Plants that handle corrosive liquids check them several times a shift. Today an operator opens a drain cock, catches stale liquid along with the fresh, and risks a splash. They need a sampling valve that stays in the pipeline and fills a standard laboratory bottle with the liquid flowing at that moment.

The sample must touch no metal, because traces spoil the analysis. The valve must shut by itself when the operator lets go, and take a padlock with a 6 mm shackle when shut. Air from the bottle leaves through the plant's G1/8 vent line. Pipes run close together, so room at the sides is short.

The maker is a small firm that builds valves for corrosive liquids. Its moulding shop cannot run fluoroplastics, and one fitter assembles each valve with hand tools.

| Target or limit | Value |
|---|---|
| Number a year | 1,000 |
| Works cost | 600 dollars at most |
| Place in the line | EN 1092 DN25 PN16 flanges (four 14 mm holes on an 85 mm circle), 160 mm face to face |
| Pressure | full vacuum to 16 bar; shell test at 24 bar |
| Liquid | dilute acids, alkalis and salt solutions, 5 to 80 °C |
| Free area for the main flow | 400 mm² at least |
| Bottle | 250 ml, GL45 thread, 70 mm across, 138 mm high |
| Time to fill it | 5 s at most at 1 bar; can be set to 2 s or more at 16 bar |
| Hand effort | 200 N at most |
| Reach sideways from the pipe's centreline | 90 mm at most |
| Height above the centreline, in any position | 200 mm at most |
| Mass with bottle | 10 kg at most |
| Samples between overhauls | 20,000 |

## Design

**Fresh liquid, and no metal in it**

The sample has to come from the moving stream. A tee with a small valve on its branch is the cheap answer, but 100 mm of 25 mm branch holds 49 ml of stale liquid, a fifth of the bottle. So I put the outlet in the floor of a chamber that the main flow runs through, and close it with a plug from above. The bottle hangs directly below.

The wetted walls must be plastic, and 16 bar needs steel behind them. A body bored from plain 115 mm bar, 160 mm long, still weighs about 10 kg, the whole allowance. I choose a casting with two round flanges on a waisted 84 mm block. The liquid never reaches the steel, so the cost limit decides for painted carbon steel over stainless. The thinnest chamber wall is 6.5 mm. At 24 bar its hoop stress is 2.4 × 26.5 / 6.5 = 10 MPa, so casting sets the wall, not pressure. The recesses at the joints are cast solid and milled, which keeps the way from riser to lower wall thick.

The moulding shop cannot run fluoroplastics, so the linings are polypropylene, which bears about 100 °C and suits the liquids listed. It is moulded straight into the body, with cores drawn from four sides. The lining flares out 3 mm thick over all four openings, and dovetails and keyways under the pipe faces are meant to hold it against shrinkage and vacuum.

**Sealing a moving stem**

A sliding packing alone would rub in the liquid and leak to air as it wears. A flat diaphragm across the 46 mm chamber, clamped round a 10 mm stem, has an effective diameter of about 28 mm. At 16 bar it lifts the shut plug with 1.6 × π/4 × (28² − 8²) = 900 N. Twice that in spring force means some 240 N at the hand, before friction.

A bellows is narrower. Mine is 23 mm outside and 10.5 mm inside, so its effective diameter is 16.75 mm and the lift is 1.6 × π/4 × (16.75² − 8²) = 270 N. It leaves 11.5 mm on either side for the main flow. Bellows and plug are one piece turned from PTFE rod, with nine folds 1.7 mm thick. A 3 mm lift closes each fold by 0.33 mm. A steel core inside backs the folds and carries the closing force down into the plug. A packing in the cover is the second barrier, loaded through disc springs so that it can swell when warm.

**Outlet and spring**

The outlet is 8 mm wide, with a conical seat 15 mm long at 10° a side. That is steeper than the friction angle of PTFE, so the plug does not wedge. At 3 mm lift the gap is 3 × sin 10° = 0.52 mm, or 12 mm². At 1 bar, 0.7 × 12 mm² × 14 m/s gives 0.12 l/s.

The spring stays dry, in a cap screwed into a yoke on the cover. With 4 mm wire, a 26 mm mean diameter and five working coils, its rate is 70,000 × 4⁴ / (8 × 26³ × 5) = 25.5 N/mm. Squeezed from 59 to 38 mm it gives 535 N. Just before the plug seats, 16 bar can push on the whole effective area with 353 N, and a warm packing may drag with about 115 N. The spring still wins by 67 N. The seat then carries 535 / 88 mm² = 6 MPa.

The spring presses on a bush threaded on the stem. At full lift the bush's flange meets a step in the cap above, which protects the bellows. Screwing the bush 2.5 mm up the stem shortens the lift to 0.5 mm for lines at high pressure. Each valve is delivered so; the model shows the bush down, at full lift. The shut spring is then 2.5 mm shorter and gives 599 N, and the seat carries 599 / 88 mm² = 6.8 MPa.

**A lever in 90 mm**

A lever gripped 150 mm from its fulcrum would need only about 50 N, but would stick out some 140 mm. Mine ends 69 mm from the stem. Its heel bears on a bronze rim in the cap, and a pin close by pulls the stem up. At the tail's end the leverage grows from 8.4 to about 10.

The tail rests on a side arm of the yoke, so a finger fits only inside that arm, about 45 mm from the stem. There the leverage at full lift is 7.4. Cold, when the bellows is stiffest, spring, bellows and packing ask for 612 + 145 + 65 = 822 N, hence 111 N at the finger, and friction may bring it to 150 N. As delivered, the lift ends at 0.5 mm, where the leverage is only 6.1: 612 + 24 + 65 = 701 N, hence 115 N, or about 155 N with friction.

A lug on the lever runs in a fork in the side arm. It keeps lever and stem from turning, which would twist the bellows, and takes the padlock. The arm's hole is oblong to leave room for the bend of the shackle. The heel has 1.3 mm of lash, so the plug can follow its seat as the plastic beds in.

**One axis, made a thousand times**

Cover and yoke are one stainless casting, so the stuffing box and the cap's thread are bored on one axis. Separate pillars would leave the fitter to align them. Seat plate and lever are stainless castings too. At 1,000 a year, investment casting saves most of the milling and its wax tools are affordable. Stem, core, bushes, cap and nut are turned from bar, the gland follower is cut from plate, and the PTFE adapter and rings are turned, which saves moulds. The spring is coiled from stainless wire. Bottle, band clamp, O-ring, studs, nuts, screws, washers, disc springs and spring pin are bought.

The two main joints squeeze plastic on plastic. Metal would meet metal only after 0.8 mm, which is the room to retighten. At 20 Nm each, the four M10 screws press with about 40 kN on 2,090 mm², or 19 MPa. That the plastics bear this at 80 °C isn't shown; the torque has to be worked out from their creep before release.

**Putting it together**

The lined seat plate goes under the lined body. Two cover screws are slanted in under the yoke's legs, then packing and gland are fitted. The stem passes down through them, core and plug are screwed on below, and this unit is lowered into the body and screwed down. Bush, spring, cap and lever follow from above, and the pin from the side. The bush is screwed down to the stem's collar and then 1 2/3 turns back, which sets the lift to 0.5 mm. The fitter sets the lash with the cap and locks it. Adapter, clamp and bottle come last.

**Check against the brief**

- Line fit: met for the mating sizes, 160 mm and the given bolt circle. The steel flange is 18 mm thick like the standard's, 21 mm with its lining; 14 mm would save about 0.5 kg but fall 4 mm short of the flange asked for. The 17 mm between flange and block take an M12 nut and washer, 13.3 mm together. The flange's strength is to be tested with the shell.
- Pressure, vacuum and the 24 bar shell test: to be tested.
- Liquids at 5 to 80 °C: to be tested for creep of the polypropylene seat and the softer PTFE plug. The O-ring at the adapter is FKM, which hot alkalis attack; it must become EPDM. Hotter lines, strong oxidisers and many solvents are ruled out.
- No metal in the sample: met; its way to the bottle is polypropylene and PTFE, with a rubber O-ring at the adapter.
- Main flow: met. The narrowest place is the 24 mm bore at the chamber, 450 mm² against the 400 asked for; the gaps round the bellows are larger.
- Bottle and vent: GL45 and G1/8 are met.
- Filling: 2.1 s at 1 bar and about 3 s at 16 bar with 0.5 mm lift, by calculation; to be tested. At full lift and 16 bar the bottle fills in half a second, and an overfilled one could see 16 × (12/38)² = 1.6 bar through the 7 mm vent, and more if the plant's vent line is narrower. The lift must be shortened there. That can be forgotten, so every valve is delivered set to 0.5 mm. The lift is lengthened only for low-pressure lines; at 1 bar, 0.5 mm would take 13 s. A blocked vent would still put the full line pressure into the glass. Against that the bottle needs a steel guard with a slot to watch the level by. This need is missed, and the model has no guard. It must cover the glass down to the base and stay in place in a burst, yet let a hand in to unscrew the bottle at every sample; how it hangs and opens has to be worked out before release. It costs money and about 0.4 kg and has to be tested with a bottle burst inside it.
- Shuts by itself: by calculation, with 67 N in hand; to be tested.
- Padlock: met, 7 mm holes.
- Effort: about 155 N at worst; to be tested. That is heavy for fine metering, the price of the short lever.
- Reach: met, about 80 of 90 mm at full lift, where the lever's lug swings outward.
- Height: met, about 180 of 200 mm with the lever up.
- Mass: about 8.8 kg as drawn; the guard will bring it to about 9.2 kg, to be weighed, because the guard's share is a guess.
- 20,000 samples: to be tested. The roots of the folds strain by an estimated 2 to 4 % at full lift, and their life is unknown. If they crack, the full lift must be cut; half of it still fills the bottle in about 4 s at 1 bar.
- Cost: not costed; the valve has to be priced with its guard, against the 600 dollars, before release. The carbon steel body, polypropylene linings and bought parts serve it.

Two cover screws take only a ball-ended key. The lash must be checked after the first warm run, and a shortened lift with it, since it grows by as much as the plug sinks into its seat. The first body castings need radiographs of the lower wall.

design.py (build123d, millimetres) builds the pieces and their assembly, and ends with product, the parts list, where each made piece names the folder of its shop programs. Its other words: bodies: what moves as one, the first standing still; joins: how the copies of a body hold; joints: a tree, each at 0 in the pose drawn; holds_by: the pair that keeps a setting, or hand, or load; stops: copies that meet at the end of a range; followers: pushed along until they touch; springs: their two ends; order: each copy with the way it comes from, and how far; show: about six seconds of the product at work; stands: false if it is held, hung or bolted down; mounted: what a wall, door or bench holds; comes_out: pulls right out; yearly: how many are made in a year; spec: the ratings, loads, sizes and flows of such a product; turn: leaves its place by turning. Part 1 of 2:

FILE: design.py
"""Lined inline sampling valve DN25 PN16: a spring holds the plug shut, and lifting the lever fills the bottle."""
from math import asin, cos, radians, sin, tan

from build123d import *


DRAFT, STOCK, FIT = tan(radians(1)), 1, 0.1  # slope of cores, machining stock on castings, running clearance
FINE, RELIEF_W, RELIEF_DEPTH, UNDERCUT = 1.5, 3, 1.15, 0.25  # pitch of the fine threads and their reliefs

# Body: the pipe runs along y, the stem along z
FACE_TO_FACE = 160  # EN 558 series 1
FLANGE_D, FLANGE_T, BOLT_CIRCLE, BOLT_HOLE, RAISED_D = 115, 18, 85, 14, 68  # they mate with EN 1092 DN25 PN16; with its lining a flange is 21 thick
BLOCK, BLOCK_H, BLOCK_R = 84, 64, 5
WAIST_L, WAIST_H, NECK_D = 50, 33, 44
PAD_L, PAD_H, PAD_T, RIVET_SPAN, RIVET_D, RIVET_DEPTH = 30, 32, 1, 24, 2, 5
SCREW_SPAN, SCREW_D, LOCK_WASHER_T = 66, 10, 2.5
BORE, LINER, FLARE = 25, 3.5, 3
CHAMBER_D, CHAMBER_WALL, RECESS_D, RECESS_DEPTH = 46, 6.5, 70, 7
KEY_CIRCLE, KEY_W, KEY_DEPTH, KEY_ANGLE, KEYWAY_W, KEYWAY_L = 60, 6, 1.5, 76, 12, 62  # dovetail and keyways under each raised face
FLANGE_Y = FACE_TO_FACE / 2 - FLARE
JOINT_Z = BLOCK_H / 2 - RECESS_DEPTH + FLARE
SPIGOT_D = RECESS_D - 2 * FIT
SQUEEZE = 0.8  # both plastic joints are drawn hand-tight; they are torqued and retightened within this gap, before metal meets metal
CORNERS = [(x * SCREW_SPAN / 2, y * SCREW_SPAN / 2) for x in (-1, 1) for y in (-1, 1)]

# Seat plate and its lining
PLATE_T, PLATE_HOLE = 16, 11
BOSS_D, BOSS_L, BOSS_FILLET, BOSS_THREAD = 50, 11.5, 2, 52
BOSS_END, NOSE_D = -46, 26
DISH_D, DISH_DEPTH = 44, 4  # the chamber's floor is an open dish that drains to the seat
OUTLET, SEAT_L, SEAT_ANGLE = 8, 15, 10  # the seat is a long land, on which hot PTFE bears the spring; at full lift it opens a gap of 0.5
PLATE_Z = -BLOCK_H / 2 - SQUEEZE
PLATE_SPIGOT = -JOINT_Z - FLARE - PLATE_Z
DISH_TOP = PLATE_SPIGOT + FLARE
SEAT_TOP = DISH_TOP - DISH_DEPTH
SEAT_END = SEAT_TOP - SEAT_L
SEAT_R = OUTLET / 2 + SEAT_L * tan(radians(SEAT_ANGLE))
NOSE_END = BOSS_END - LINER

# Bellows, plug and core
STROKE = 3  # with the spring bush down on the stem's collar; screwing it up shortens the lift for high line pressures
BELLOWS_D, BELLOWS_BORE, BELLOWS_FLANGE = 23, 10.5, 2.5  # 16 bar lifts the shut plug with 270 N, half the spring's force
FOLD, FOLD_GAP, FOLD_R, FOLDS = 1.7, 1, 0.25, 9  # the outer grooves end in a half round, the inner ones in two radii
TIP_L, CONE_OVER, BRIM_T, CUFF = 6, 1.5, 2.5, 0.4
TANG_D, TANG_PITCH, TANG_DRILL, TANG_RELIEF, TANG_L, CORE_L = 6, 1, 5, 0.8, 11, 15  # M6 tangs of stem and core
CORE_D, CORE_H, TOMMY_D, CORE_TOMMY_Z = 10, 49, 4, 8  # its head backs the folds; a tommy bar tightens it on the stem
CORE_SINK, CORE_NOSE_D = 3, 4.75  # its head stands this deep in the plug; its nose bears on the hole's floor and backs the cone inside the seat
TAP_OVER, DRILL_OVER = 2, 4  # past the tip of a tang
FOLD_PITCH = 2 * (FOLD + FOLD_GAP)
BELLOWS_H = FOLDS * FOLD_PITCH - FOLD + CUFF
PLUG_Z = JOINT_Z - BELLOWS_H
CORE_Z = PLUG_Z - CORE_SINK

# Cover with yoke
COVER_T, COVER_GAP, COVER_HOLE = 17, 2, 12
LAND_D, LAND_H = 78, COVER_GAP - SQUEEZE  # the ring in the gap that keeps the joint from being crushed
YOKE_W, YOKE_FOOT, YOKE_X, YOKE_H, YOKE_T = 62, 34, -37, 77.5, 14
LEG_T, WINDOW_W, WINDOW_SILL, POST_X, POST_W = 11, 31, 32, 29, 10
ARM_X, ARM_L, ARM_W, ARM_H, FORK_W = -68, 13.5, 12, 99, 5
FORK_END = -38.5  # the fork is open above and below
OBLONG_W, OBLONG_L, OBLONG_Z = 7, 18, 87
BOX_D, BOX_FLOOR, GUIDE_H, PACKING_H = 24, 3, 5, 4
STUD_D, GLAND_GAP = 6, 6
STUD_SPAN, ACCESS_D = 52, 6.2  # drill and tap reach the studs through holes under the lock nut, clear of the cap's thread
DISC_D, DISC_BORE, DISC_T, DISC_H, DISCS = 12.5, 6.2, 0.7, 0.83, 3  # DIN 2093 A, 1 high when free; two stacks in series load the packing with 1000 N and give as it swells
STUD_L, STUD_IN, STUD_TAP, STUD_DRILL = 32, 8.5, 10, 12  # in blind holes
FOLLOWER_T, FOLLOWER_R, EAR_R = 8, 16, 7
FOLLOWER_HOLE, STUD_HOLE = 11, 6.6
COVER_Z = BLOCK_H / 2 + COVER_GAP
COVER_SPIGOT = JOINT_Z + BELLOWS_FLANGE - COVER_Z
BOX_Z = COVER_Z + COVER_SPIGOT + BOX_FLOOR
THRUST_Z = BOX_Z + GUIDE_H + 2 * PACKING_H
FOLLOWER_Z = COVER_Z + COVER_T + GLAND_GAP
THRUST_H = FOLLOWER_Z - THRUST_Z
LOCK_X = ARM_X + ARM_L / 2
STUDS = [(0, y * STUD_SPAN / 2) for y in (-1, 1)]

# Spring case
CAP_Z, CAP_L, CAP_THREAD, CAP_D, CAP_FLATS, CAP_HEAD, CAP_TURN = 140, 46, 42, 50, 46, 7.5, 30
CAP_BORE, CAP_MOUTH, CAP_ROOF = 31, 35, 7  # the step between mouth and bore stops the spring bush
GUIDE_D, GUIDE_L, GUIDE_SEAT, PRESS, RIM_D, RIM_T = 12, 12, 16, 0.05, 30, 2  # bronze bush: it guides the stem, and its rim bears the lever's heel
NUT_D, NUT_T, NOTCH_W, NOTCH_DEPTH, NUT_TURN = 62, 11, 6, 2.5, 40
NOTCH_R = 2
BUSH_Z, BUSH_D, BARREL_L, RIB_PITCH, RIBS, RIB_GROOVE, RIB_DEPTH = 71, 28, 20, 1.5, 12, 0.8, 0.6
BUSH_FLANGE_D, BUSH_FLANGE_T, BUSH_PILOT_D, BUSH_L = 34, 4, 21, 29
TOMMY_DEPTH, TOMMY_TURNS = 4, (120, 240)  # for a pin spanner, from the set screw
SET_SCREW_D, SET_SCREW_L, SET_SCREW_Z, SET_SCREW_TURN = 5, 6, 14.5, 218
BRASS_D, BRASS_OUT, BRASS_IN = 2.4, 1.2, 1.1  # its brass tip spares the stem's thread
SPRING_D, WIRE, COILS, SPRING_FREE = 30, 4, 5, 59  # about 540 N on the seat with the spring bush down, 600 N as delivered
SPRING_Z = BUSH_Z + BARREL_L + BUSH_FLANGE_T
SPRING_L = CAP_Z - CAP_ROOF - SPRING_Z
CAP_STEP = SPRING_Z + STROKE - CAP_Z

# Lever and stem
LASH = 1.3  # under the heel, set with the cap, so that the lever cannot hold a cold or bedded plug off its seat
LEVER_Z = CAP_Z + LASH
LEVER_W, HEAD_H, HEEL_X, TOE_X = 19, 20.5, 13.5, -15.5
FULCRUM_X, HEEL_R = 10, 6  # the heel is a shallow cam that starts here
TAIL_W, TAIL_X, TAIL_Z, CRANK_X, CROWN_X = 10, -69, (COVER_Z + ARM_H - LEVER_Z, 4), -38, -22
PIN_D, PIN_L, PIN_H, SLOT_W, SLOT_TRAVEL, LEVER_SWING = 6, 28, 9, 6.8, 4, 27.7  # the slot passes an ISO 8752 pin as sold, 6.7 at most
SLOT_Z = PIN_H + (SLOT_W - PIN_D - FIT) / 2
POCKET_L, POCKET_W, POCKET_R = 23.5, 8.4, 2
LUG_T, LUG_L, LUG_HOLE_Z, LUG_TIP_X, LUG_TIP_H = 4, 11.5, -15, -43, 5
LUG_END = COVER_Z + YOKE_H - YOKE_T + 0.5 - LEVER_Z
STEM_D, STEM_THREAD, COLLAR_D, COLLAR_T = 10, 14, 17, 3
STEM_FLATS, FLATS_L = 8, 19.5  # they key the stem in the lever's pocket, and take a spanner
STEM_Z = CORE_Z + CORE_H
COLLAR_Z = BUSH_Z - STEM_Z
STEM_THREAD_Z = (COLLAR_Z + RELIEF_W, COLLAR_Z + BUSH_L + STROKE)
STEM_HOLE_Z = LEVER_Z + PIN_H - STEM_Z
STEM_L = STEM_HOLE_Z + 6.5

# Adapter, band clamp and bottle
ADAPTER_Z, ADAPTER_D, ADAPTER_L, SLEEVE_D, SLEEVE_L = -117, 64, 54.5, 56, 14
GL45, GL45_CORE, GL45_PITCH, SOCKET_D, SOCKET_MINOR = 45, 42.3, 4, 45.4, 42.7  # DIN 168 GL45, on the bottle and in the socket
SOCKET_L, RIDGE_TIP, GROOVE_TIP = 20, 0.7, 1
DRAIN_D, CORD, GROOVE_W = 8.5, 2.5, 2
SPOUT_D, SPOUT_L = 12, 8  # the drip spout reaches into the bottle's neck, below the vent
VENT_D, VENT_R, VENT_Z, PORT_D, PORT_PITCH, PORT_DRILL, PORT_L = 7, 12, 28.5, 9.728, 0.907, 8.8, 8  # ISO 228 G1/8 vent port
GL45_RELIEF = 1.5 * GL45_PITCH
RELIEF_Z = SOCKET_L - GL45_RELIEF - 0.5
NOSE_SEAT = PLATE_Z + NOSE_END - ADAPTER_Z
SLEEVE_FLOOR = NOSE_SEAT + LINER - 0.5
BAND_W, BAND_T, BAND_TURN = 12.7, 0.7, 279
BOTTLE_D, BOTTLE_H, GLASS, TICK_Z, TICK_STEP = 70, 138, 2, 21, 16
AXIS = BOTTLE_H - SOCKET_L - ADAPTER_Z


def outline(points, plane=Plane.XZ):
    """A face through (u, v) corners; (u, v, radius) is a rounded corner."""
    with BuildSketch() as face:
        Polygon(*[p[:2] for p in points], align=None)
        for u, v, radius in (p for p in points if len(p) == 3):
            fillet(face.vertices().sort_by_distance((u, v, 0))[0], radius)
    return plane * face.sketch


def point(d):
    """Height of a 118 degree drill point."""
    return d / 2 / tan(radians(59))


def knuckles(core, major, tip, start, turns):
    """Turns of the 60 degree GL45 thread from just under the core out to the major diameter, the first from z = start."""
    root = core / 2 - 0.3
    half = tip / 2 + (major / 2 - root) * tan(radians(30))
    with BuildPart() as turn:
        sweep(outline([(root, -half), (major / 2, -tip / 2), (major / 2, tip / 2), (root, half)]), Helix(GL45_PITCH, GL45_PITCH, core / 2), is_frenet=True)
    return [Pos(Z=start + k * GL45_PITCH) * turn.part for k in range(turns)]


def ring(outer, inner, height):
    with BuildPart() as part:
        with BuildSketch():
            Circle(outer / 2)
            Circle(inner / 2, mode=Mode.SUBTRACT)
        extrude(amount=height)
    return part.part


def lined_space():
    """The passages of the body with their recesses and keys, out to the raised faces."""
    pipe, chamber, floor = BORE / 2 + LINER, CHAMBER_D / 2 + LINER, JOINT_Z - FLARE
    key, neck, root = KEY_CIRCLE / 2, KEY_W / 2 - KEY_DEPTH / tan(radians(KEY_ANGLE)), FLANGE_Y - KEY_DEPTH
    with BuildPart() as space:
        revolve(outline([(0, 0), (pipe, 0), (pipe, FLANGE_Y), (key - neck, FLANGE_Y), (key - KEY_W / 2, root), (key + KEY_W / 2, root),
                         (key + neck, FLANGE_Y), (RAISED_D / 2, FLANGE_Y), (RAISED_D / 2, FACE_TO_FACE / 2), (0, FACE_TO_FACE / 2)], Plane.XY), Axis.Y)
        with BuildSketch(Plane.XZ.offset(-FLANGE_Y)):
            for angle in (0, 90):
                SlotOverall(KEYWAY_L, KEYWAY_W, rotation=angle)
        extrude(amount=KEY_DEPTH)
        mirror(about=Plane.XZ)
        revolve(outline([(0, -JOINT_Z), (RECESS_D / 2, -JOINT_Z), (RECESS_D / 2, -floor), (chamber, -floor),
                         (chamber, floor), (RECESS_D / 2, floor), (RECESS_D / 2, JOINT_Z), (0, JOINT_Z)]), Axis.Z)
    return space.part


def body_shape(stock=0):
    """The solid outside of the body; stock lies on its four joint faces."""
    y, z, back, face = WAIST_L / 2, WAIST_H / 2, FLANGE_Y - FLANGE_T, FLANGE_Y + stock
    with BuildPart() as body:
        with BuildSketch():
            RectangleRounded(BLOCK, BLOCK, BLOCK_R)
        extrude(amount=BLOCK_H / 2 + stock, both=True)
        for side in (1, -1):
            extrude(outline([(side * y, -z, 2), (side * BLOCK, -z), (side * BLOCK, z), (side * y, z, 2)], Plane.YZ), BLOCK, both=True, mode=Mode.SUBTRACT)
        Cylinder(CHAMBER_D / 2 + LINER + CHAMBER_WALL, BLOCK_H)
        for side in (1, -1):
            revolve(outline([(0, 0), (NECK_D / 2, 0), (NECK_D / 2, side * back, 5), (FLANGE_D / 2, side * back, 1),
                             (FLANGE_D / 2, side * face), (0, side * face)], Plane.XY), Axis.Y)
            fillet(body.edges(Select.NEW).filter_by(GeomType.CIRCLE), 2)
        with BuildSketch(Plane.YZ.offset(-BLOCK / 2)):
            RectangleRounded(PAD_L, PAD_H, 1.5)
        extrude(amount=-PAD_T)
    return body.part


def make_body():
    with BuildPart() as body:
        add(body_shape())
        chamfer([e for e in body.edges().filter_by(GeomType.CIRCLE) if abs(abs(e.center().Y) - FLANGE_Y) < 0.01], 0.5)
        add(lined_space(), mode=Mode.SUBTRACT)
        with Locations(Plane.XY.offset(JOINT_Z), Plane.YX.offset(JOINT_Z)):
            Cylinder(RECESS_D / 2, RECESS_DEPTH, align=(Align.CENTER, Align.CENTER, Align.MIN), mode=Mode.SUBTRACT)
        with GridLocations(SCREW_SPAN, SCREW_SPAN, 2, 2):
            Hole(SCREW_D / 2)
        with Locations(Plane.XZ.offset(FLANGE_Y), Plane.ZX.offset(FLANGE_Y)), PolarLocations(BOLT_CIRCLE / 2, 4, 45):
            Hole(BOLT_HOLE / 2, FLANGE_T + 2)
        with Locations(Plane.ZY.offset(BLOCK / 2 + PAD_T)), GridLocations(0, RIVET_SPAN, 1, 2):
            Hole(RIVET_D / 2, RIVET_DEPTH)
    return body.part


def chamber_core():
    wide = CHAMBER_D / 2 + JOINT_Z * DRAFT
    with BuildPart() as core:
        revolve(outline([(0, -JOINT_Z), (wide, -JOINT_Z), (CHAMBER_D / 2, 0), (wide, JOINT_Z), (0, JOINT_Z)]), Axis.Z)
    return core.part


def pipe_core():
    end = FACE_TO_FACE / 2
    middle = (end + CHAMBER_D / 2) / 2
    with BuildPart() as core:
        revolve(outline([(0, 0), (BORE / 2 - middle * DRAFT, 0), (BORE / 2 + (end - middle) * DRAFT, end, 1.5),
                         (BORE, end), (BORE, end + 1), (0, end + 1)], Plane.XY), Axis.Y)
        mirror(about=Plane.XZ)
    return core.part


def make_body_lining():
    with BuildPart() as lining:
        add(lined_space())
        add([chamber_core(), pipe_core()], mode=Mode.SUBTRACT)
    return lining.part


PLATE_BORE = [(DISH_D / 2 + 1, PLATE_SPIGOT), (SEAT_R + FLARE, SEAT_TOP - 2.5), (OUTLET / 2 + LINER, SEAT_END), (OUTLET / 2 + LINER, BOSS_END)]
PLATE_TOP = [(SPIGOT_D / 2, PLATE_SPIGOT), (SPIGOT_D / 2, 0)]
PLATE_BOSS = [(BOSS_THREAD / 2 - 1.2, BOSS_END), (BOSS_THREAD / 2, BOSS_END + 1.2), (BOSS_THREAD / 2, -PLATE_T - BOSS_L - 1), (BOSS_D / 2, -PLATE_T - BOSS_L)]


def square_plate(free, joint=0):
    """The square base of cover and seat plate, from its joint face to its free face, whose edges are rounded."""
    with BuildPart() as plate:
        with BuildSketch(Plane.XY.offset(joint)):
            RectangleRounded(BLOCK, BLOCK, BLOCK_R)
        extrude(amount=free - joint)
        fillet(plate.edges().filter_by_position(Axis.Z, free, free), 1)
    return plate.part


def make_seat_plate():
    with BuildPart() as plate:
        add(square_plate(-PLATE_T))
        revolve(outline([(0, PLATE_SPIGOT), *PLATE_TOP, (SPIGOT_D / 2, -PLATE_T), (BOSS_D / 2, -PLATE_T, BOSS_FILLET), *PLATE_BOSS[::-1], (0, BOSS_END)]), Axis.Z)
        revolve(outline([(0, PLATE_SPIGOT), *PLATE_BORE, (0, BOSS_END)]), Axis.Z, mode=Mode.SUBTRACT)
        with GridLocations(SCREW_SPAN, SCREW_SPAN, 2, 2):
            Hole(PLATE_HOLE / 2)
    return plate.part


SEAT_BORE = [(DISH_D / 2, DISH_TOP), (SEAT_R, SEAT_TOP), (OUTLET / 2, SEAT_END), (OUTLET / 2, NOSE_END)]


def make_seat_lining(bore=SEAT_BORE):
    with BuildPart() as lining:
        revolve(outline([*bore, (NOSE_D / 2 - 0.5, NOSE_END), (NOSE_D / 2, NOSE_END + 0.8), (NOSE_D / 2, BOSS_END), *PLATE_BORE[::-1], PLATE_TOP[0],
                         (SPIGOT_D / 2, DISH_TOP)]), Axis.Z)
    return lining.part


def seat_radius(z):
    """Radius of the plug's cone, z above the plug's top face."""
    return SEAT_R + (z + PLUG_Z - PLATE_Z - SEAT_TOP) * tan(radians(SEAT_ANGLE))


PLUG_TIP, CONE_TOP = PLATE_Z + SEAT_END - TIP_L - PLUG_Z, PLATE_Z + SEAT_TOP + CONE_OVER - PLUG_Z
PLUG_OUTSIDE = [(seat_radius(PLUG_TIP) - 0.8, PLUG_TIP), (seat_radius(PLUG_TIP + 1), PLUG_TIP + 1), (seat_radius(CONE_TOP), CONE_TOP), (BELLOWS_D / 2, -BRIM_T),
                (BELLOWS_D / 2, BELLOWS_H), (SPIGOT_D / 2, BELLOWS_H), (SPIGOT_D / 2, BELLOWS_H + BELLOWS_FLANGE)]


def tapped(z, length):
    """Section of the blind hole for a tang, from its mouth at z down to the axis."""
    tap, hole = z - length - TAP_OVER, z - length - DRILL_OVER
    return [(TANG_D / 2, z), (TANG_D / 2, tap), (TANG_DRILL / 2, tap), (TANG_DRILL / 2, hole), (0, hole - point(TANG_DRILL))]


def tang(length):
    return [(TANG_D / 2 - 1, -length), (TANG_D / 2, 1 - length), (TANG_D / 2, 0)]


def make_bellows_plug():
    root, crown = BELLOWS_BORE / 2 + FOLD, BELLOWS_D / 2 - FOLD
    with BuildPart() as plug:
        revolve(outline([(0, PLUG_TIP), *PLUG_OUTSIDE, (BELLOWS_BORE / 2, BELLOWS_H + BELLOWS_FLANGE), (BELLOWS_BORE / 2, -CORE_SINK), *tapped(-CORE_SINK, CORE_L)]), Axis.Z)
        with BuildSketch(Plane.XZ):
            for fold in range(FOLDS):
                with Locations((0, fold * FOLD_PITCH)):
                    RectangleRounded(crown, FOLD_GAP, FOLD_R, align=Align.MIN)
                with Locations((root, (fold + 0.5) * FOLD_PITCH)):
                    SlotOverall(BELLOWS_D / 2, FOLD_GAP, align=Align.MIN)
        revolve(axis=Axis.Z, mode=Mode.SUBTRACT)
    return plug.part


CORE_TIP = -CORE_L - DRILL_OVER - point(TANG_DRILL)
CORE_OUTSIDE = [(0, CORE_TIP), (CORE_NOSE_D / 2, CORE_TIP + point(CORE_NOSE_D)), (CORE_NOSE_D / 2, -CORE_L), *tang(CORE_L)[1:], (CORE_D / 2, 0), (CORE_D / 2, CORE_H)]


def relief(thread, z, depth=RELIEF_DEPTH):
    """Section of the groove that ends a thread, from z upward."""
    return outline([(thread / 2 - depth, z), (thread, z), (thread, z + RELIEF_W), (thread / 2 - depth, z + RELIEF_W)])


def make_plug_core():  # screwed into the plug, not sintered in
    with BuildPart() as core:
        revolve(outline([*CORE_OUTSIDE, *tapped(CORE_H, TANG_L)]), Axis.Z)
        revolve(relief(TANG_D, -RELIEF_W, TANG_RELIEF), Axis.Z, mode=Mode.SUBTRACT)
        with Locations(Plane.XZ.shift_origin((0, 0, CORE_TOMMY_Z))):
            Hole(TOMMY_D / 2)
    return core.part


SHANK, NECK = (STEM_D - FIT) / 2, (GUIDE_D - FIT) / 2
STEM_FOOT = [*tang(TANG_L), (SHANK - 0.5, 0), (SHANK, 1.5), (SHANK, COLLAR_Z - COLLAR_T), (COLLAR_D / 2, COLLAR_Z - COLLAR_T)]
STEM_TOP = [(NECK - 1, STEM_L), (NECK, STEM_L - 1), (NECK, STEM_THREAD_Z[1]), (STEM_THREAD / 2, STEM_THREAD_Z[1] - 1), (STEM_THREAD / 2, COLLAR_Z), (COLLAR_D / 2, COLLAR_Z)]

def make_stem():
    with BuildPart() as stem:
        revolve(outline([(0, -TANG_L), *STEM_FOOT, *STEM_TOP[::-1], (0, STEM_L)]), Axis.Z)
        revolve(relief(TANG_D, -RELIEF_W, TANG_RELIEF), Axis.Z, mode=Mode.SUBTRACT)
        revolve(relief(STEM_THREAD, COLLAR_Z), Axis.Z, mode=Mode.SUBTRACT)
        with Locations((0, 0, STEM_L)), GridLocations(0, STEM_FLATS + GUIDE_D, 1, 2):
            Box(GUIDE_D, GUIDE_D, 2 * FLATS_L, mode=Mode.SUBTRACT)
        with Locations(Plane.XZ.shift_origin((0, 0, STEM_HOLE_Z))):
            Hole(PIN_D / 2)
    return stem.part

def yoke():
    """The top plate on two splayed legs and a post."""
    under, half = YOKE_H - YOKE_T, YOKE_W / 2
    with BuildPart() as frame:
        with BuildSketch(Plane.XY.offset(COVER_T)):
            Circle(half)
            Rectangle(-YOKE_X, YOKE_W, align=(Align.MAX, Align.CENTER))
        extrude(amount=YOKE_H - COVER_T)
        extrude(outline([(YOKE_X + LEG_T, COVER_T), (BLOCK, COVER_T), (BLOCK, under), (YOKE_X + LEG_T, under, 2)]), BLOCK, both=True, mode=Mode.SUBTRACT)
        for side in (1, -1):
            extrude(outline([(side * YOKE_FOOT / 2, COVER_T), (side * half, COVER_T), (side * half, under)], Plane.YZ), BLOCK, both=True, mode=Mode.SUBTRACT)
        fillet([e for e in frame.faces().sort_by(Axis.X)[0].edges() if abs(e.center().Y) > 1], 2)
        with BuildSketch(Plane.YZ.offset(YOKE_X)):
            with Locations((0, (WINDOW_SILL + under) / 2)):
                RectangleRounded(WINDOW_W, under - WINDOW_SILL, 1.5)
        extrude(amount=LEG_T + 3, mode=Mode.SUBTRACT)
        with BuildSketch(Plane.XY.offset(COVER_T)):
            with Locations((POST_X, 0)):
                RectangleRounded(POST_W, POST_W, 1.5)
        extrude(amount=YOKE_H - COVER_T)
    return frame.part


def fork_slot():
    with BuildPart() as slot:
        with BuildSketch(Plane.XY.offset(ARM_H)):
            with Locations((FORK_END, 0)):
                RectangleRounded(BLOCK, FORK_W, 1, align=(Align.MAX, Align.CENTER))
        extrude(amount=YOKE_H - YOKE_T - ARM_H)
    return slot.part


def side_arm():
    """The forked arm with the oblong hole for a padlock."""
    under, inner = YOKE_H - YOKE_T, ARM_X + ARM_L
    with BuildPart() as arm:
        extrude(outline([(YOKE_X, under), (YOKE_X, YOKE_H), (inner, YOKE_H, 2), (inner, ARM_H), (ARM_X, ARM_H), (ARM_X, under, ARM_L)]), ARM_W / 2, both=True)
        fillet(arm.edges().filter_by(Plane.XZ).filter_by(Axis.X, reverse=True).filter_by_position(Axis.X, ARM_X, ARM_X + ARM_L / 2)
               + arm.edges().filter_by(Axis.X).group_by(Axis.Z)[0], 0.9)
        with BuildSketch(Plane.XZ):
            with Locations((LOCK_X, OBLONG_Z - (OBLONG_L - OBLONG_W) / 2)):
                Circle(LUG_L / 2)
                Rectangle(LUG_L, ARM_H - OBLONG_Z + (OBLONG_L - OBLONG_W) / 2, align=(Align.CENTER, Align.MIN))
        extrude(amount=ARM_W / 2 + 1, both=True)
        with BuildSketch(Plane.XZ):
            with Locations((LOCK_X, OBLONG_Z)):
                SlotOverall(OBLONG_L, OBLONG_W, rotation=90)
        extrude(amount=ARM_W, both=True, mode=Mode.SUBTRACT)
        add(fork_slot(), mode=Mode.SUBTRACT)
    return arm.part


def cover_shape(stock=0):
    """The solid outside of the cover; stock lies on its joint face, land and spigot."""
    with BuildPart() as cover:
        add([square_plate(COVER_T, -stock), yoke()])
        fillet([e for w in cover.faces().filter_by_position(Axis.Z, COVER_T, COVER_T)[0].inner_wires() for e in w.edges()], 1.5)
        add(side_arm())
        for d, z in ((LAND_D, -LAND_H), (SPIGOT_D, COVER_SPIGOT)):
            with BuildSketch():
                Circle(d / 2 + stock)
            extrude(amount=z - stock)
            if stock:
                fillet(cover.edges(Select.NEW), stock)
    return cover.part


def make_cover():
    floor = COVER_SPIGOT + BOX_FLOOR
    with BuildPart() as cover:
        add(cover_shape())
        revolve(outline([(0, COVER_SPIGOT), (STEM_D / 2 + 0.25, COVER_SPIGOT), (STEM_D / 2 + 0.25, floor), (BOX_D / 2, floor), (BOX_D / 2, COVER_T + 1),
                         (CAP_THREAD / 2, COVER_T + 1), (CAP_THREAD / 2, YOKE_H), (0, YOKE_H)]), Axis.Z, mode=Mode.SUBTRACT)
        with GridLocations(SCREW_SPAN, SCREW_SPAN, 2, 2):
            Hole(COVER_HOLE / 2, COVER_T)
        with Locations((0, 0, COVER_T)), GridLocations(0, STUD_SPAN, 1, 2):
            Cylinder(STUD_D / 2, 2 * STUD_TAP, mode=Mode.SUBTRACT)
            Hole((STUD_D - 1) / 2, STUD_DRILL)
        with Locations((0, 0, YOKE_H)), GridLocations(0, STUD_SPAN, 1, 2):
            Hole(ACCESS_D / 2, YOKE_T)
    return cover.part


GUIDE_RING, PACKING_RING, THRUST_RING = (BOX_D - 0.05, STEM_D, GUIDE_H), (BOX_D, STEM_D - FIT, PACKING_H), (BOX_D - 0.2, STEM_D + 0.5, THRUST_H)


def make_guide_ring():
    return ring(*GUIDE_RING)


def make_packing_ring():  # the gland squeezes it onto stem and box; drawn and turned at that size
    return ring(*PACKING_RING)


def make_thrust_ring():
    return ring(*THRUST_RING)


def make_gland_follower():
    lean = asin((FOLLOWER_R - EAR_R) / (STUD_SPAN / 2))
    x, y = cos(lean), sin(lean)
    with BuildPart() as follower:
        with BuildSketch():
            with BuildLine():
                hub, ear = (FOLLOWER_R * x, FOLLOWER_R * y), (EAR_R * x, STUD_SPAN / 2 + EAR_R * y)
                RadiusArc((FOLLOWER_R, 0), hub, -FOLLOWER_R)
                Line(hub, ear)
                RadiusArc(ear, (0, STUD_SPAN / 2 + EAR_R), -EAR_R)
                mirror(about=Plane.YZ)
                mirror(about=Plane.XZ)
            make_face()
        extrude(amount=FOLLOWER_T)
        Hole(FOLLOWER_HOLE / 2)
        with GridLocations(0, STUD_SPAN, 1, 2):
            Hole(STUD_HOLE / 2)
    return follower.part


BUSH_BARREL = [(BUSH_D / 2 - 0.5, 0), (BUSH_D / 2, 0.5), (BUSH_D / 2, BARREL_L), (BUSH_FLANGE_D / 2, BARREL_L), (BUSH_FLANGE_D / 2, BARREL_L + BUSH_FLANGE_T)]
BUSH_PILOT = [(BUSH_PILOT_D / 2 - 1, BUSH_L), (BUSH_PILOT_D / 2, BUSH_L - 1), (BUSH_PILOT_D / 2, BARREL_L + BUSH_FLANGE_T), BUSH_BARREL[-1]]


def make_spring_bush():
    with BuildPart() as bush:
        revolve(outline([(STEM_THREAD / 2, 0), *BUSH_BARREL, *BUSH_PILOT[-2::-1], (STEM_THREAD / 2, BUSH_L)]), Axis.Z)
        with BuildSketch(Plane.XZ):
            with Locations(*[(BUSH_D / 2 - RIB_DEPTH, RIB_PITCH * (rib + 1)) for rib in range(RIBS)]):
                Rectangle(2 * RIB_DEPTH, RIB_GROOVE, align=Align.MIN)
        revolve(axis=Axis.Z, mode=Mode.SUBTRACT)
        with Locations(Plane.YZ.shift_origin((0, 0, SET_SCREW_Z)).offset(BUSH_D / 2)):
            Hole(SET_SCREW_D / 2, BUSH_D / 2)
        with Locations(*[Rot(Z=turn) * Pos(BUSH_D / 2, 0, SET_SCREW_Z) * Rot(Y=90) for turn in TOMMY_TURNS]):
            Hole(TOMMY_D / 2, TOMMY_DEPTH)
    return bush.part


def make_spring():
    return ring(SPRING_D, SPRING_D - 2 * WIRE, SPRING_L)


CAP_NECK = -CAP_HEAD - (CAP_D - CAP_THREAD) / 2
CAP_OUTSIDE = [(CAP_THREAD / 2 - 1, -CAP_L), (CAP_THREAD / 2, 1 - CAP_L), (CAP_THREAD / 2, CAP_NECK), (CAP_D / 2, -CAP_HEAD), (CAP_D / 2, -0.5), (CAP_D / 2 - 0.5, 0)]
CAP_INSIDE = [(CAP_MOUTH / 2, -CAP_L), (CAP_MOUTH / 2, CAP_STEP), (CAP_BORE / 2, CAP_STEP), (CAP_BORE / 2, -CAP_ROOF)]
CAP_RECESS = [(RIM_D / 2 + FIT, 0), (RIM_D / 2 + FIT, -RIM_T), (GUIDE_SEAT / 2 + 0.5, -RIM_T), (GUIDE_SEAT / 2, -RIM_T - 0.5)]


def make_spring_cap():
    with BuildPart() as cap:
        revolve(outline([*CAP_OUTSIDE, *CAP_RECESS, (GUIDE_SEAT / 2, -CAP_ROOF), *CAP_INSIDE[::-1]]), Axis.Z)
        revolve(relief(CAP_THREAD, CAP_NECK - RELIEF_W), Axis.Z, mode=Mode.SUBTRACT)
        with BuildSketch():
            RegularPolygon(CAP_FLATS / 2, 6, major_radius=False)
        extrude(amount=-CAP_L, mode=Mode.INTERSECT)
    return cap.part


CAP_BUSH_OUTSIDE = [(GUIDE_SEAT / 2 - 0.4, -GUIDE_L), ((GUIDE_SEAT + PRESS) / 2, 1.5 - GUIDE_L), ((GUIDE_SEAT + PRESS) / 2, -RIM_T), (RIM_D / 2, -RIM_T), (RIM_D / 2, 0)]


def make_cap_bush():
    with BuildPart() as bush:
        revolve(outline([(GUIDE_D / 2, -GUIDE_L), *CAP_BUSH_OUTSIDE, (GUIDE_D / 2, 0)]), Axis.Z)
    return bush.part


NUT_OUTSIDE = [(NUT_D / 2 - 0.5, 0), (NUT_D / 2, 0.5), (NUT_D / 2, NUT_T - 0.5), (NUT_D / 2 - 0.5, NUT_T)]


def make_lock_nut():
    with BuildPart() as nut:
        revolve(outline([(CAP_THREAD / 2, 0), *NUT_OUTSIDE, (CAP_THREAD / 2, NUT_T)]), Axis.Z)
        with BuildSketch():
            with PolarLocations(NUT_D / 2, 4, 45):
                RectangleRounded(2 * NOTCH_DEPTH, NOTCH_W, NOTCH_R)
        extrude(amount=NUT_T, mode=Mode.SUBTRACT)
    return nut.part


def stem_pocket():
    with BuildSketch() as pocket:
        RectangleRounded(POCKET_L, POCKET_W, POCKET_R)
    return pocket.sketch


def lock_lug():  # takes the padlock; its hooked end stays 5 deep in the fork at full lift, so that lever and stem cannot swivel
    top, outer, inner = TAIL_Z[0] + 1, LOCK_X - LUG_L / 2, LOCK_X + LUG_L / 2
    with BuildPart() as lug:
        extrude(outline([(outer, top), (outer, LUG_END, LUG_L), (LUG_TIP_X, LUG_END, 2), (LUG_TIP_X, LUG_END + LUG_TIP_H, 2),
                         (inner, LUG_END + LUG_TIP_H + 4, 4), (inner, top)]), LUG_T / 2, both=True)
        with Locations(Plane.XZ.shift_origin((LOCK_X, 0, LUG_HOLE_Z))):
            Hole(OBLONG_W / 2)
    return lug.part


def lever_casting():
    low, high = TAIL_Z
    side = [(BLOCK, LEVER_W / 2), (TOE_X + 5, LEVER_W / 2, 30), (CRANK_X, TAIL_W / 2, 60), (-BLOCK, TAIL_W / 2)]
    with BuildPart() as lever:
        extrude(outline([(HEEL_X, -STOCK, 1.5), (HEEL_X, HEAD_H, 3), (CROWN_X, HEAD_H, 14), (CRANK_X - 1, high, 30), (TAIL_X + 2, high, 3), (TAIL_X, low, 2),
                         (CRANK_X, low, 25), (TOE_X, 12, 2), (TOE_X, -STOCK, 1.5)]), LEVER_W / 2, both=True)
        extrude(outline([*side, *[(x, -y, *r) for x, y, *r in side[::-1]]], Plane.XY), 2 * HEAD_H, both=True, mode=Mode.INTERSECT)
        cheeks = [f for f in lever.faces() if abs(f.normal_at().Y) > 0.9]
        fillet([e for e in lever.edges() if sum(e in f.edges() for f in cheeks) == 1], 1.2)
        add(lock_lug())
        fillet(lever.edges(Select.NEW), 0.3)
        extrude(stem_pocket(), HEAD_H, both=True, mode=Mode.SUBTRACT)
    return lever.part


def make_lever():
    cam = FULCRUM_X + HEEL_R
    with BuildPart() as lever:
        add(lever_casting())
        extrude(outline([(TOE_X - 1, 0), (cam, 0, HEEL_R), (cam, HEAD_H), (cam + 1, HEAD_H), (cam + 1, -2), (TOE_X - 1, -2)]), LEVER_W, both=True, mode=Mode.SUBTRACT)
        with BuildSketch(Plane.XZ):
            with Locations((-SLOT_TRAVEL / 2, SLOT_Z)):
                SlotCenterToCenter(SLOT_TRAVEL, SLOT_W)
        extrude(amount=LEVER_W, both=True, mode=Mode.SUBTRACT)
    return lever.part


ADAPTER_OUTSIDE = [(SLEEVE_D / 2 - 0.5, ADAPTER_L), (SLEEVE_D / 2, ADAPTER_L - 0.5), (SLEEVE_D / 2, ADAPTER_L - SLEEVE_L),
                   (ADAPTER_D / 2, ADAPTER_L - SLEEVE_L - (ADAPTER_D - SLEEVE_D) / 2), (ADAPTER_D / 2, 1), (ADAPTER_D / 2 - 1, 0)]


def make_bottle_adapter():
    sleeve, socket, runout, groove = BOSS_THREAD / 2, SOCKET_MINOR / 2, SOCKET_D / 2 + UNDERCUT, NOSE_D / 2 + GROOVE_W
    with BuildPart() as adapter:
        revolve(outline([*ADAPTER_OUTSIDE, (socket, 0), (socket, RELIEF_Z), (runout, RELIEF_Z), (runout, RELIEF_Z + GL45_RELIEF), (socket, RELIEF_Z + GL45_RELIEF),
                         (socket, SOCKET_L), (SPOUT_D / 2, SOCKET_L), (SPOUT_D / 2, SOCKET_L - SPOUT_L), (DRAIN_D / 2, SOCKET_L - SPOUT_L), (DRAIN_D / 2, NOSE_SEAT),
                         (groove, NOSE_SEAT), (groove, SLEEVE_FLOOR), (sleeve + UNDERCUT, SLEEVE_FLOOR), (sleeve + UNDERCUT, SLEEVE_FLOOR + RELIEF_W),
                         (sleeve, SLEEVE_FLOOR + RELIEF_W), (sleeve, ADAPTER_L)]), Axis.Z)
        for turn in knuckles(SOCKET_MINOR, SOCKET_D, GROOVE_TIP, -GL45_PITCH, 5):
            add(turn, mode=Mode.SUBTRACT)
        with Locations((0, VENT_R, SOCKET_L)):
            Hole(VENT_D / 2, VENT_Z - SOCKET_L + 1)
        with Locations(Plane.ZX.shift_origin((0, 0, VENT_Z)).offset(ADAPTER_D / 2)):
            Hole(VENT_D / 2, ADAPTER_D / 2 - VENT_R)
            Hole(PORT_DRILL / 2, PORT_L + 2)
            Hole(PORT_D / 2, PORT_L)
    return adapter.part


def make_band_clamp():
    r = SLEEVE_D / 2 + BAND_T
    worm = Plane.XZ.shift_origin((r + 4.5, 0, BAND_W / 2))
    with BuildPart() as clamp:
        add(ring(2 * r, SLEEVE_D, BAND_W))
        revolve(Rot(Z=-44) * outline([(r, 0.5), (r + BAND_T, 0.5), (r + BAND_T, BAND_W - 0.5), (r, BAND_W - 0.5)]), Axis.Z, 44)
        with Locations((0, 0, BAND_W / 2)), PolarLocations(r + BAND_T, 5, -40, 25):
            Box(2 * BAND_T, 1, 6, mode=Mode.SUBTRACT)
        with BuildSketch(worm):
            Circle(5.3)
            with Locations((-4.9, 0)):
                Rectangle(4.5, BAND_W, align=(Align.MIN, Align.CENTER))
        extrude(amount=7, both=True)
        with BuildSketch(worm.offset(7)):
            Circle(4.4)
        extrude(amount=2)
        with BuildSketch(worm.offset(9)):
            RegularPolygon(4, 6, major_radius=False, rotation=30)
        extrude(amount=4.5)
        with Locations(worm.offset(13.5)):
            Box(1.2, 10, 4, mode=Mode.SUBTRACT)
        Cylinder(SLEEVE_D / 2, 2 * BAND_W, mode=Mode.SUBTRACT)
    return clamp.part


def make_bottle():
    r, lip, neck, bead, mouth = BOTTLE_D / 2, GL45_CORE / 2, 21, 24, 16
    with BuildPart() as bottle:
        revolve(outline([(0, 0), (r, 0, 10), (r, 84, 30), (neck, 106, 8), (neck, 110), (bead, 111, 1), (bead, 115, 1), (lip, 116), (lip, BOTTLE_H - 1), (lip - 1, BOTTLE_H),
                         (mouth, BOTTLE_H), (mouth, 109, 10), (r - GLASS, 83.5, 28), (r - GLASS, GLASS + 1, 8), (0, GLASS + 1)]), Axis.Z)
        for turn in knuckles(GL45_CORE, GL45, RIDGE_TIP, BOTTLE_H - SOCKET_L + GL45_PITCH - FIT, 3):
            add(turn)
        for z in range(TICK_Z, TICK_Z + 4 * TICK_STEP, TICK_STEP):
            revolve(Rot(Z=186) * outline([(r - 0.5, z - 0.5), (r + 1, z - 0.5), (r + 1, z + 0.5), (r - 0.5, z + 0.5)]), Axis.Z, 35, mode=Mode.SUBTRACT)
    return bottle.part


def make_cover_screw(length):
    with BuildPart() as screw:
        revolve(outline([(0, -length), (4.4, -length), (5, 0.6 - length), (5, 0), (8, 0), (8, 10, 1), (0, 10)]), Axis.Z)
        with BuildSketch(Plane.XY.offset(10)):
            RegularPolygon(4, 6, major_radius=False)
        extrude(amount=-5.5, mode=Mode.SUBTRACT)
    return screw.part


def make_gland_stud():
    with BuildPart() as stud:
        Cylinder(STUD_D / 2, STUD_L, align=(Align.CENTER, Align.CENTER, Align.MAX))
        chamfer(stud.edges().filter_by(GeomType.CIRCLE), 0.6)
    return stud.part


def make_gland_nut():
    with BuildPart() as nut:
        revolve(outline([(3, 0), (5, 0), (5.8, 0.6), (5.8, 4.6), (5, 5.2), (3, 5.2)]), Axis.Z)
        with BuildSketch():
            RegularPolygon(5, 6, major_radius=False)
        extrude(amount=5.2, mode=Mode.INTERSECT)
    return nut.part


def make_gland_spring():
    with BuildPart() as disc:
        revolve(outline([(DISC_D / 2, 0), (DISC_D / 2, DISC_T), (DISC_BORE / 2, DISC_H), (DISC_BORE / 2, DISC_H - DISC_T)]), Axis.Z)
    return disc.part


def make_set_screw_tip():
    with BuildPart() as tip:
        Cylinder(BRASS_D / 2, BRASS_OUT + BRASS_IN, align=(Align.CENTER, Align.CENTER, Align.MIN))
    return tip.part


def make_set_screw():
    r = SET_SCREW_D / 2
    with BuildPart() as screw:
        revolve(outline([(0, BRASS_OUT), (r - 0.5, BRASS_OUT), (r, BRASS_OUT + 0.5), (r, SET_SCREW_L), (0, SET_SCREW_L)]), Axis.Z)
        add(make_set_screw_tip(), mode=Mode.SUBTRACT)
        with BuildSketch(Plane.XY.offset(SET_SCREW_L)):
            RegularPolygon(1.25, 6, major_radius=False)
        extrude(amount=-2, mode=Mode.SUBTRACT)
    return screw.part


def make_lever_pin():
    with BuildPart() as pin:
        Cylinder(PIN_D / 2, PIN_L)
        chamfer(pin.edges().filter_by(GeomType.CIRCLE), 0.6)
        Hole(PIN_D / 2 - 1.2)
        with Locations((0, PIN_D / 2)):
            Box(0.7, PIN_D, PIN_L, mode=Mode.SUBTRACT)
    return pin.part


def make_o_ring():
    with BuildPart() as seal:
        Torus((NOSE_D + CORD) / 2, CORD / 2)
    return seal.part


def at(z, x=0, y=0):
    """A place z above the pipe's axis."""
    return Pos(x, y, AXIS + z)

if __name__ == "__main__":
    cover_screw, plate_screw, lock_washer = make_cover_screw(35), make_cover_screw(30), ring(16, 10.2, LOCK_WASHER_T)
    stud, disc, nut, packing = make_gland_stud(), make_gland_spring(), make_gland_nut(), make_packing_ring()
    on_thread = at(BUSH_Z + SET_SCREW_Z) * Rot(Z=SET_SCREW_TURN) * Pos(STEM_THREAD / 2) * Rot(Y=90)
    assembly = Compound(children=[
        at(0) * make_body(),  # Body-1
        at(0) * make_body_lining(),  # Body lining-1
        at(PLATE_Z) * make_seat_plate(),  # Seat plate-1
        at(PLATE_Z) * make_seat_lining(),  # Seat lining-1
        *[at(PLATE_Z - PLATE_T, x, y) * Rot(X=180) * plate_screw for x, y in CORNERS],  # Plate screw
        at(PLUG_Z) * make_bellows_plug(),  # Bellows plug-1
        at(CORE_Z) * make_plug_core(),  # Plug core-1
        at(STEM_Z) * make_stem(),  # Stem-1
        at(COVER_Z) * make_cover(),  # Cover-1
        *[at(COVER_Z + COVER_T, x, y) * lock_washer for x, y in CORNERS],  # Lock washer
        *[at(COVER_Z + COVER_T + LOCK_WASHER_T, x, y) * cover_screw for x, y in CORNERS],  # Cover screw
        at(BOX_Z) * make_guide_ring(),  # Guide ring-1
        *[at(BOX_Z + GUIDE_H + k * PACKING_H) * packing for k in range(2)],  # Packing ring
        at(THRUST_Z) * make_thrust_ring(),  # Thrust ring-1
        at(FOLLOWER_Z) * make_gland_follower(),  # Gland follower-1
        *[at(COVER_Z + COVER_T - STUD_IN + STUD_L, x, y) * stud for x, y in STUDS],  # Gland stud
        *[at(FOLLOWER_Z + FOLLOWER_T + (k + k % 2) * DISC_H, x, y) * Rot(X=180 * k) * disc for k in range(DISCS) for x, y in STUDS],  # Gland spring
        *[at(FOLLOWER_Z + FOLLOWER_T + DISCS * DISC_H, x, y) * nut for x, y in STUDS],  # Gland nut
        at(BUSH_Z) * Rot(Z=SET_SCREW_TURN) * make_spring_bush(),  # Spring bush-1
        on_thread * make_set_screw(),  # Set screw-1
        on_thread * make_set_screw_tip(),  # Set screw tip-1
        at(SPRING_Z) * make_spring(),  # Spring-1
        at(CAP_Z) * Rot(Z=CAP_TURN) * make_spring_cap(),  # Spring cap-1
        at(CAP_Z) * make_cap_bush(),  # Cap bush-1
        at(COVER_Z + YOKE_H) * Rot(Z=NUT_TURN) * make_lock_nut(),  # Lock nut-1
        at(LEVER_Z) * make_lever(),  # Lever-1
        at(LEVER_Z + PIN_H) * Rot(X=90) * make_lever_pin(),  # Lever pin-1
        at(ADAPTER_Z) * make_bottle_adapter(),  # Bottle adapter-1
        at(ADAPTER_Z + NOSE_SEAT + CORD / 2) * make_o_ring(),  # O-ring-1
        at(ADAPTER_Z + ADAPTER_L - SLEEVE_L) * Rot(Z=BAND_TURN) * make_band_clamp(),  # Band clamp-1
        at(-AXIS) * make_bottle(),  # Bottle-1
    ])


def made(name, material, finish, **more):
    return {name: {"folder": name.lower().replace(" ", "_"), "material": material, "finish": finish, **more}}


def thread(male, d, pitch, start, end, x=0, y=0):
    return {"male": male, "d": d, "pitch": pitch, "from": [x, y, start], "to": [x, y, end]}


def copies(name, numbers):
    return [f"{name}-{n}" for n in numbers]


def put(*names, **how):
    return {"put": list(names), **how}


def push(way, travel, *names):
    return put(*names, **{"from": way, "travel": travel})


UP, DOWN, FOUR = [0, 0, 1], [0, 0, -1], (1, 2, 3, 4)
STEEL, CAST, WHITE, LINING = "stainless steel", "#8f8a7e stainless steel", "#f0ebe0 plastic", "#aebfd2 plastic"
SLANT, UNSCREWED = 6.3, -360 * SOCKET_L / GL45_PITCH
OUTWARD = [cos(radians(SET_SCREW_TURN)), sin(radians(SET_SCREW_TURN))]


def tilt_in(n, side):
    """The two screws under the splayed legs are slipped into the cover at a slant, and driven with a ball-ended bit."""
    x, y = CORNERS[n - 1]
    return [{"group": f"screw {n}", "steps": [put(f"Cover screw-{n}"), push(DOWN, 40, f"Lock washer-{n}")]},
            put(f"@screw {n}", turn={"at": [x, y + side * 15, AXIS + COVER_Z + COVER_T / 2], "axis": [-side, 0, 0], "angle": SLANT},
                path=[[0, side * 36 * sin(radians(SLANT)), 36 * cos(radians(SLANT))], [0, side * 40, 0]])]


product = {
    "name": "Lined inline sampling valve DN25 PN16",
    "yearly": 1000,
    "pieces": {
        **made("Body", "cast steel", "#b0201a paint"),  # painted after it is lined
        **made("Body lining", "PP", LINING),  # polypropylene
        **made("Seat plate", "stainless steel 304", CAST, threads=[thread(True, BOSS_THREAD, FINE, BOSS_END, -PLATE_T - BOSS_L)]),
        **made("Seat lining", "PP", LINING),  # polypropylene
        **made("Bellows plug", "PTFE", WHITE, threads=[thread(False, TANG_D, TANG_PITCH, -CORE_SINK, -CORE_SINK - CORE_L - TAP_OVER)]),
        **made("Plug core", "stainless steel 316", STEEL, threads=[thread(True, TANG_D, TANG_PITCH, -CORE_L, -RELIEF_W), thread(False, TANG_D, TANG_PITCH, CORE_H, CORE_H - TANG_L - TAP_OVER)]),
        **made("Stem", "stainless steel 316", STEEL, threads=[thread(True, TANG_D, TANG_PITCH, -TANG_L, -RELIEF_W), thread(True, STEM_THREAD, FINE, *STEM_THREAD_Z)]),  # tang set in thread locker
        **made("Cover", "stainless steel 304", CAST, threads=[thread(False, CAP_THREAD, FINE, YOKE_H, YOKE_H - YOKE_T), *[thread(False, STUD_D, 1, COVER_T, COVER_T - STUD_TAP, *p) for p in STUDS]]),
        **made("Guide ring", "PTFE", "black plastic"),  # carbon-filled
        **made("Packing ring", "PTFE", WHITE),
        **made("Thrust ring", "stainless steel 304", STEEL),
        **made("Gland follower", "stainless steel 304", CAST),
        **made("Spring bush", "stainless steel 304", STEEL, threads=[thread(False, STEM_THREAD, FINE, 0, BUSH_L)]),
        **made("Spring", "stainless spring steel 301", STEEL),  # its closed ends are also ground
        **made("Spring cap", "stainless steel 304", STEEL, threads=[thread(True, CAP_THREAD, FINE, -CAP_L, CAP_NECK - RELIEF_W)]),
        **made("Cap bush", "phosphor bronze", "bronze"),
        **made("Lock nut", "stainless steel 304", STEEL, threads=[thread(False, CAP_THREAD, FINE, 0, NUT_T)]),
        **made("Lever", "stainless steel 304", CAST),
        **made("Bottle adapter", "PTFE", WHITE, threads=[thread(False, BOSS_THREAD, FINE, ADAPTER_L, SLEEVE_FLOOR + RELIEF_W)]),
        "Cover screw": {"bought": "ISO4762 M10x35", "material": "stainless steel 304", "finish": STEEL},
        "Plate screw": {"bought": "ISO4762 M10x30", "material": "stainless steel 304", "finish": STEEL},
        "Lock washer": {"bought": "spring lock washer M10, DIN 7980, square section, 10.2 x 16 x 2.5", "material": "stainless steel 304", "finish": STEEL, "grams": 2},
        "Gland stud": {"bought": f"ROD M6x{STUD_L}", "material": "stainless steel 304", "finish": STEEL},  # set in thread locker
        "Gland spring": {"bought": "disc spring DIN 2093 A, 12.5 x 6.2 x 0.7, 660 N", "material": "stainless spring steel 301", "finish": STEEL, "grams": 0.5},
        "Gland nut": {"bought": "ISO4032 M6", "material": "stainless steel 304", "finish": STEEL},
        "Set screw": {"bought": "set screw with brass tip M5 x 6, socket 2.5", "material": "stainless steel 304", "finish": STEEL, "grams": 0.5,
                      "threads": [thread(True, SET_SCREW_D, 0.8, BRASS_OUT, SET_SCREW_L)]},
        "Set screw tip": {"bought": "set screw with brass tip M5 x 6, socket 2.5", "material": "brass", "finish": "brass", "grams": 0.1},
        "Lever pin": {"bought": "slotted spring pin ISO 8752 6 x 28, heavy duty", "material": "stainless spring steel 301", "finish": STEEL, "grams": 4},
        "O-ring": {"bought": "ORING 26x2.5", "material": "rubber FKM", "finish": "black rubber"},
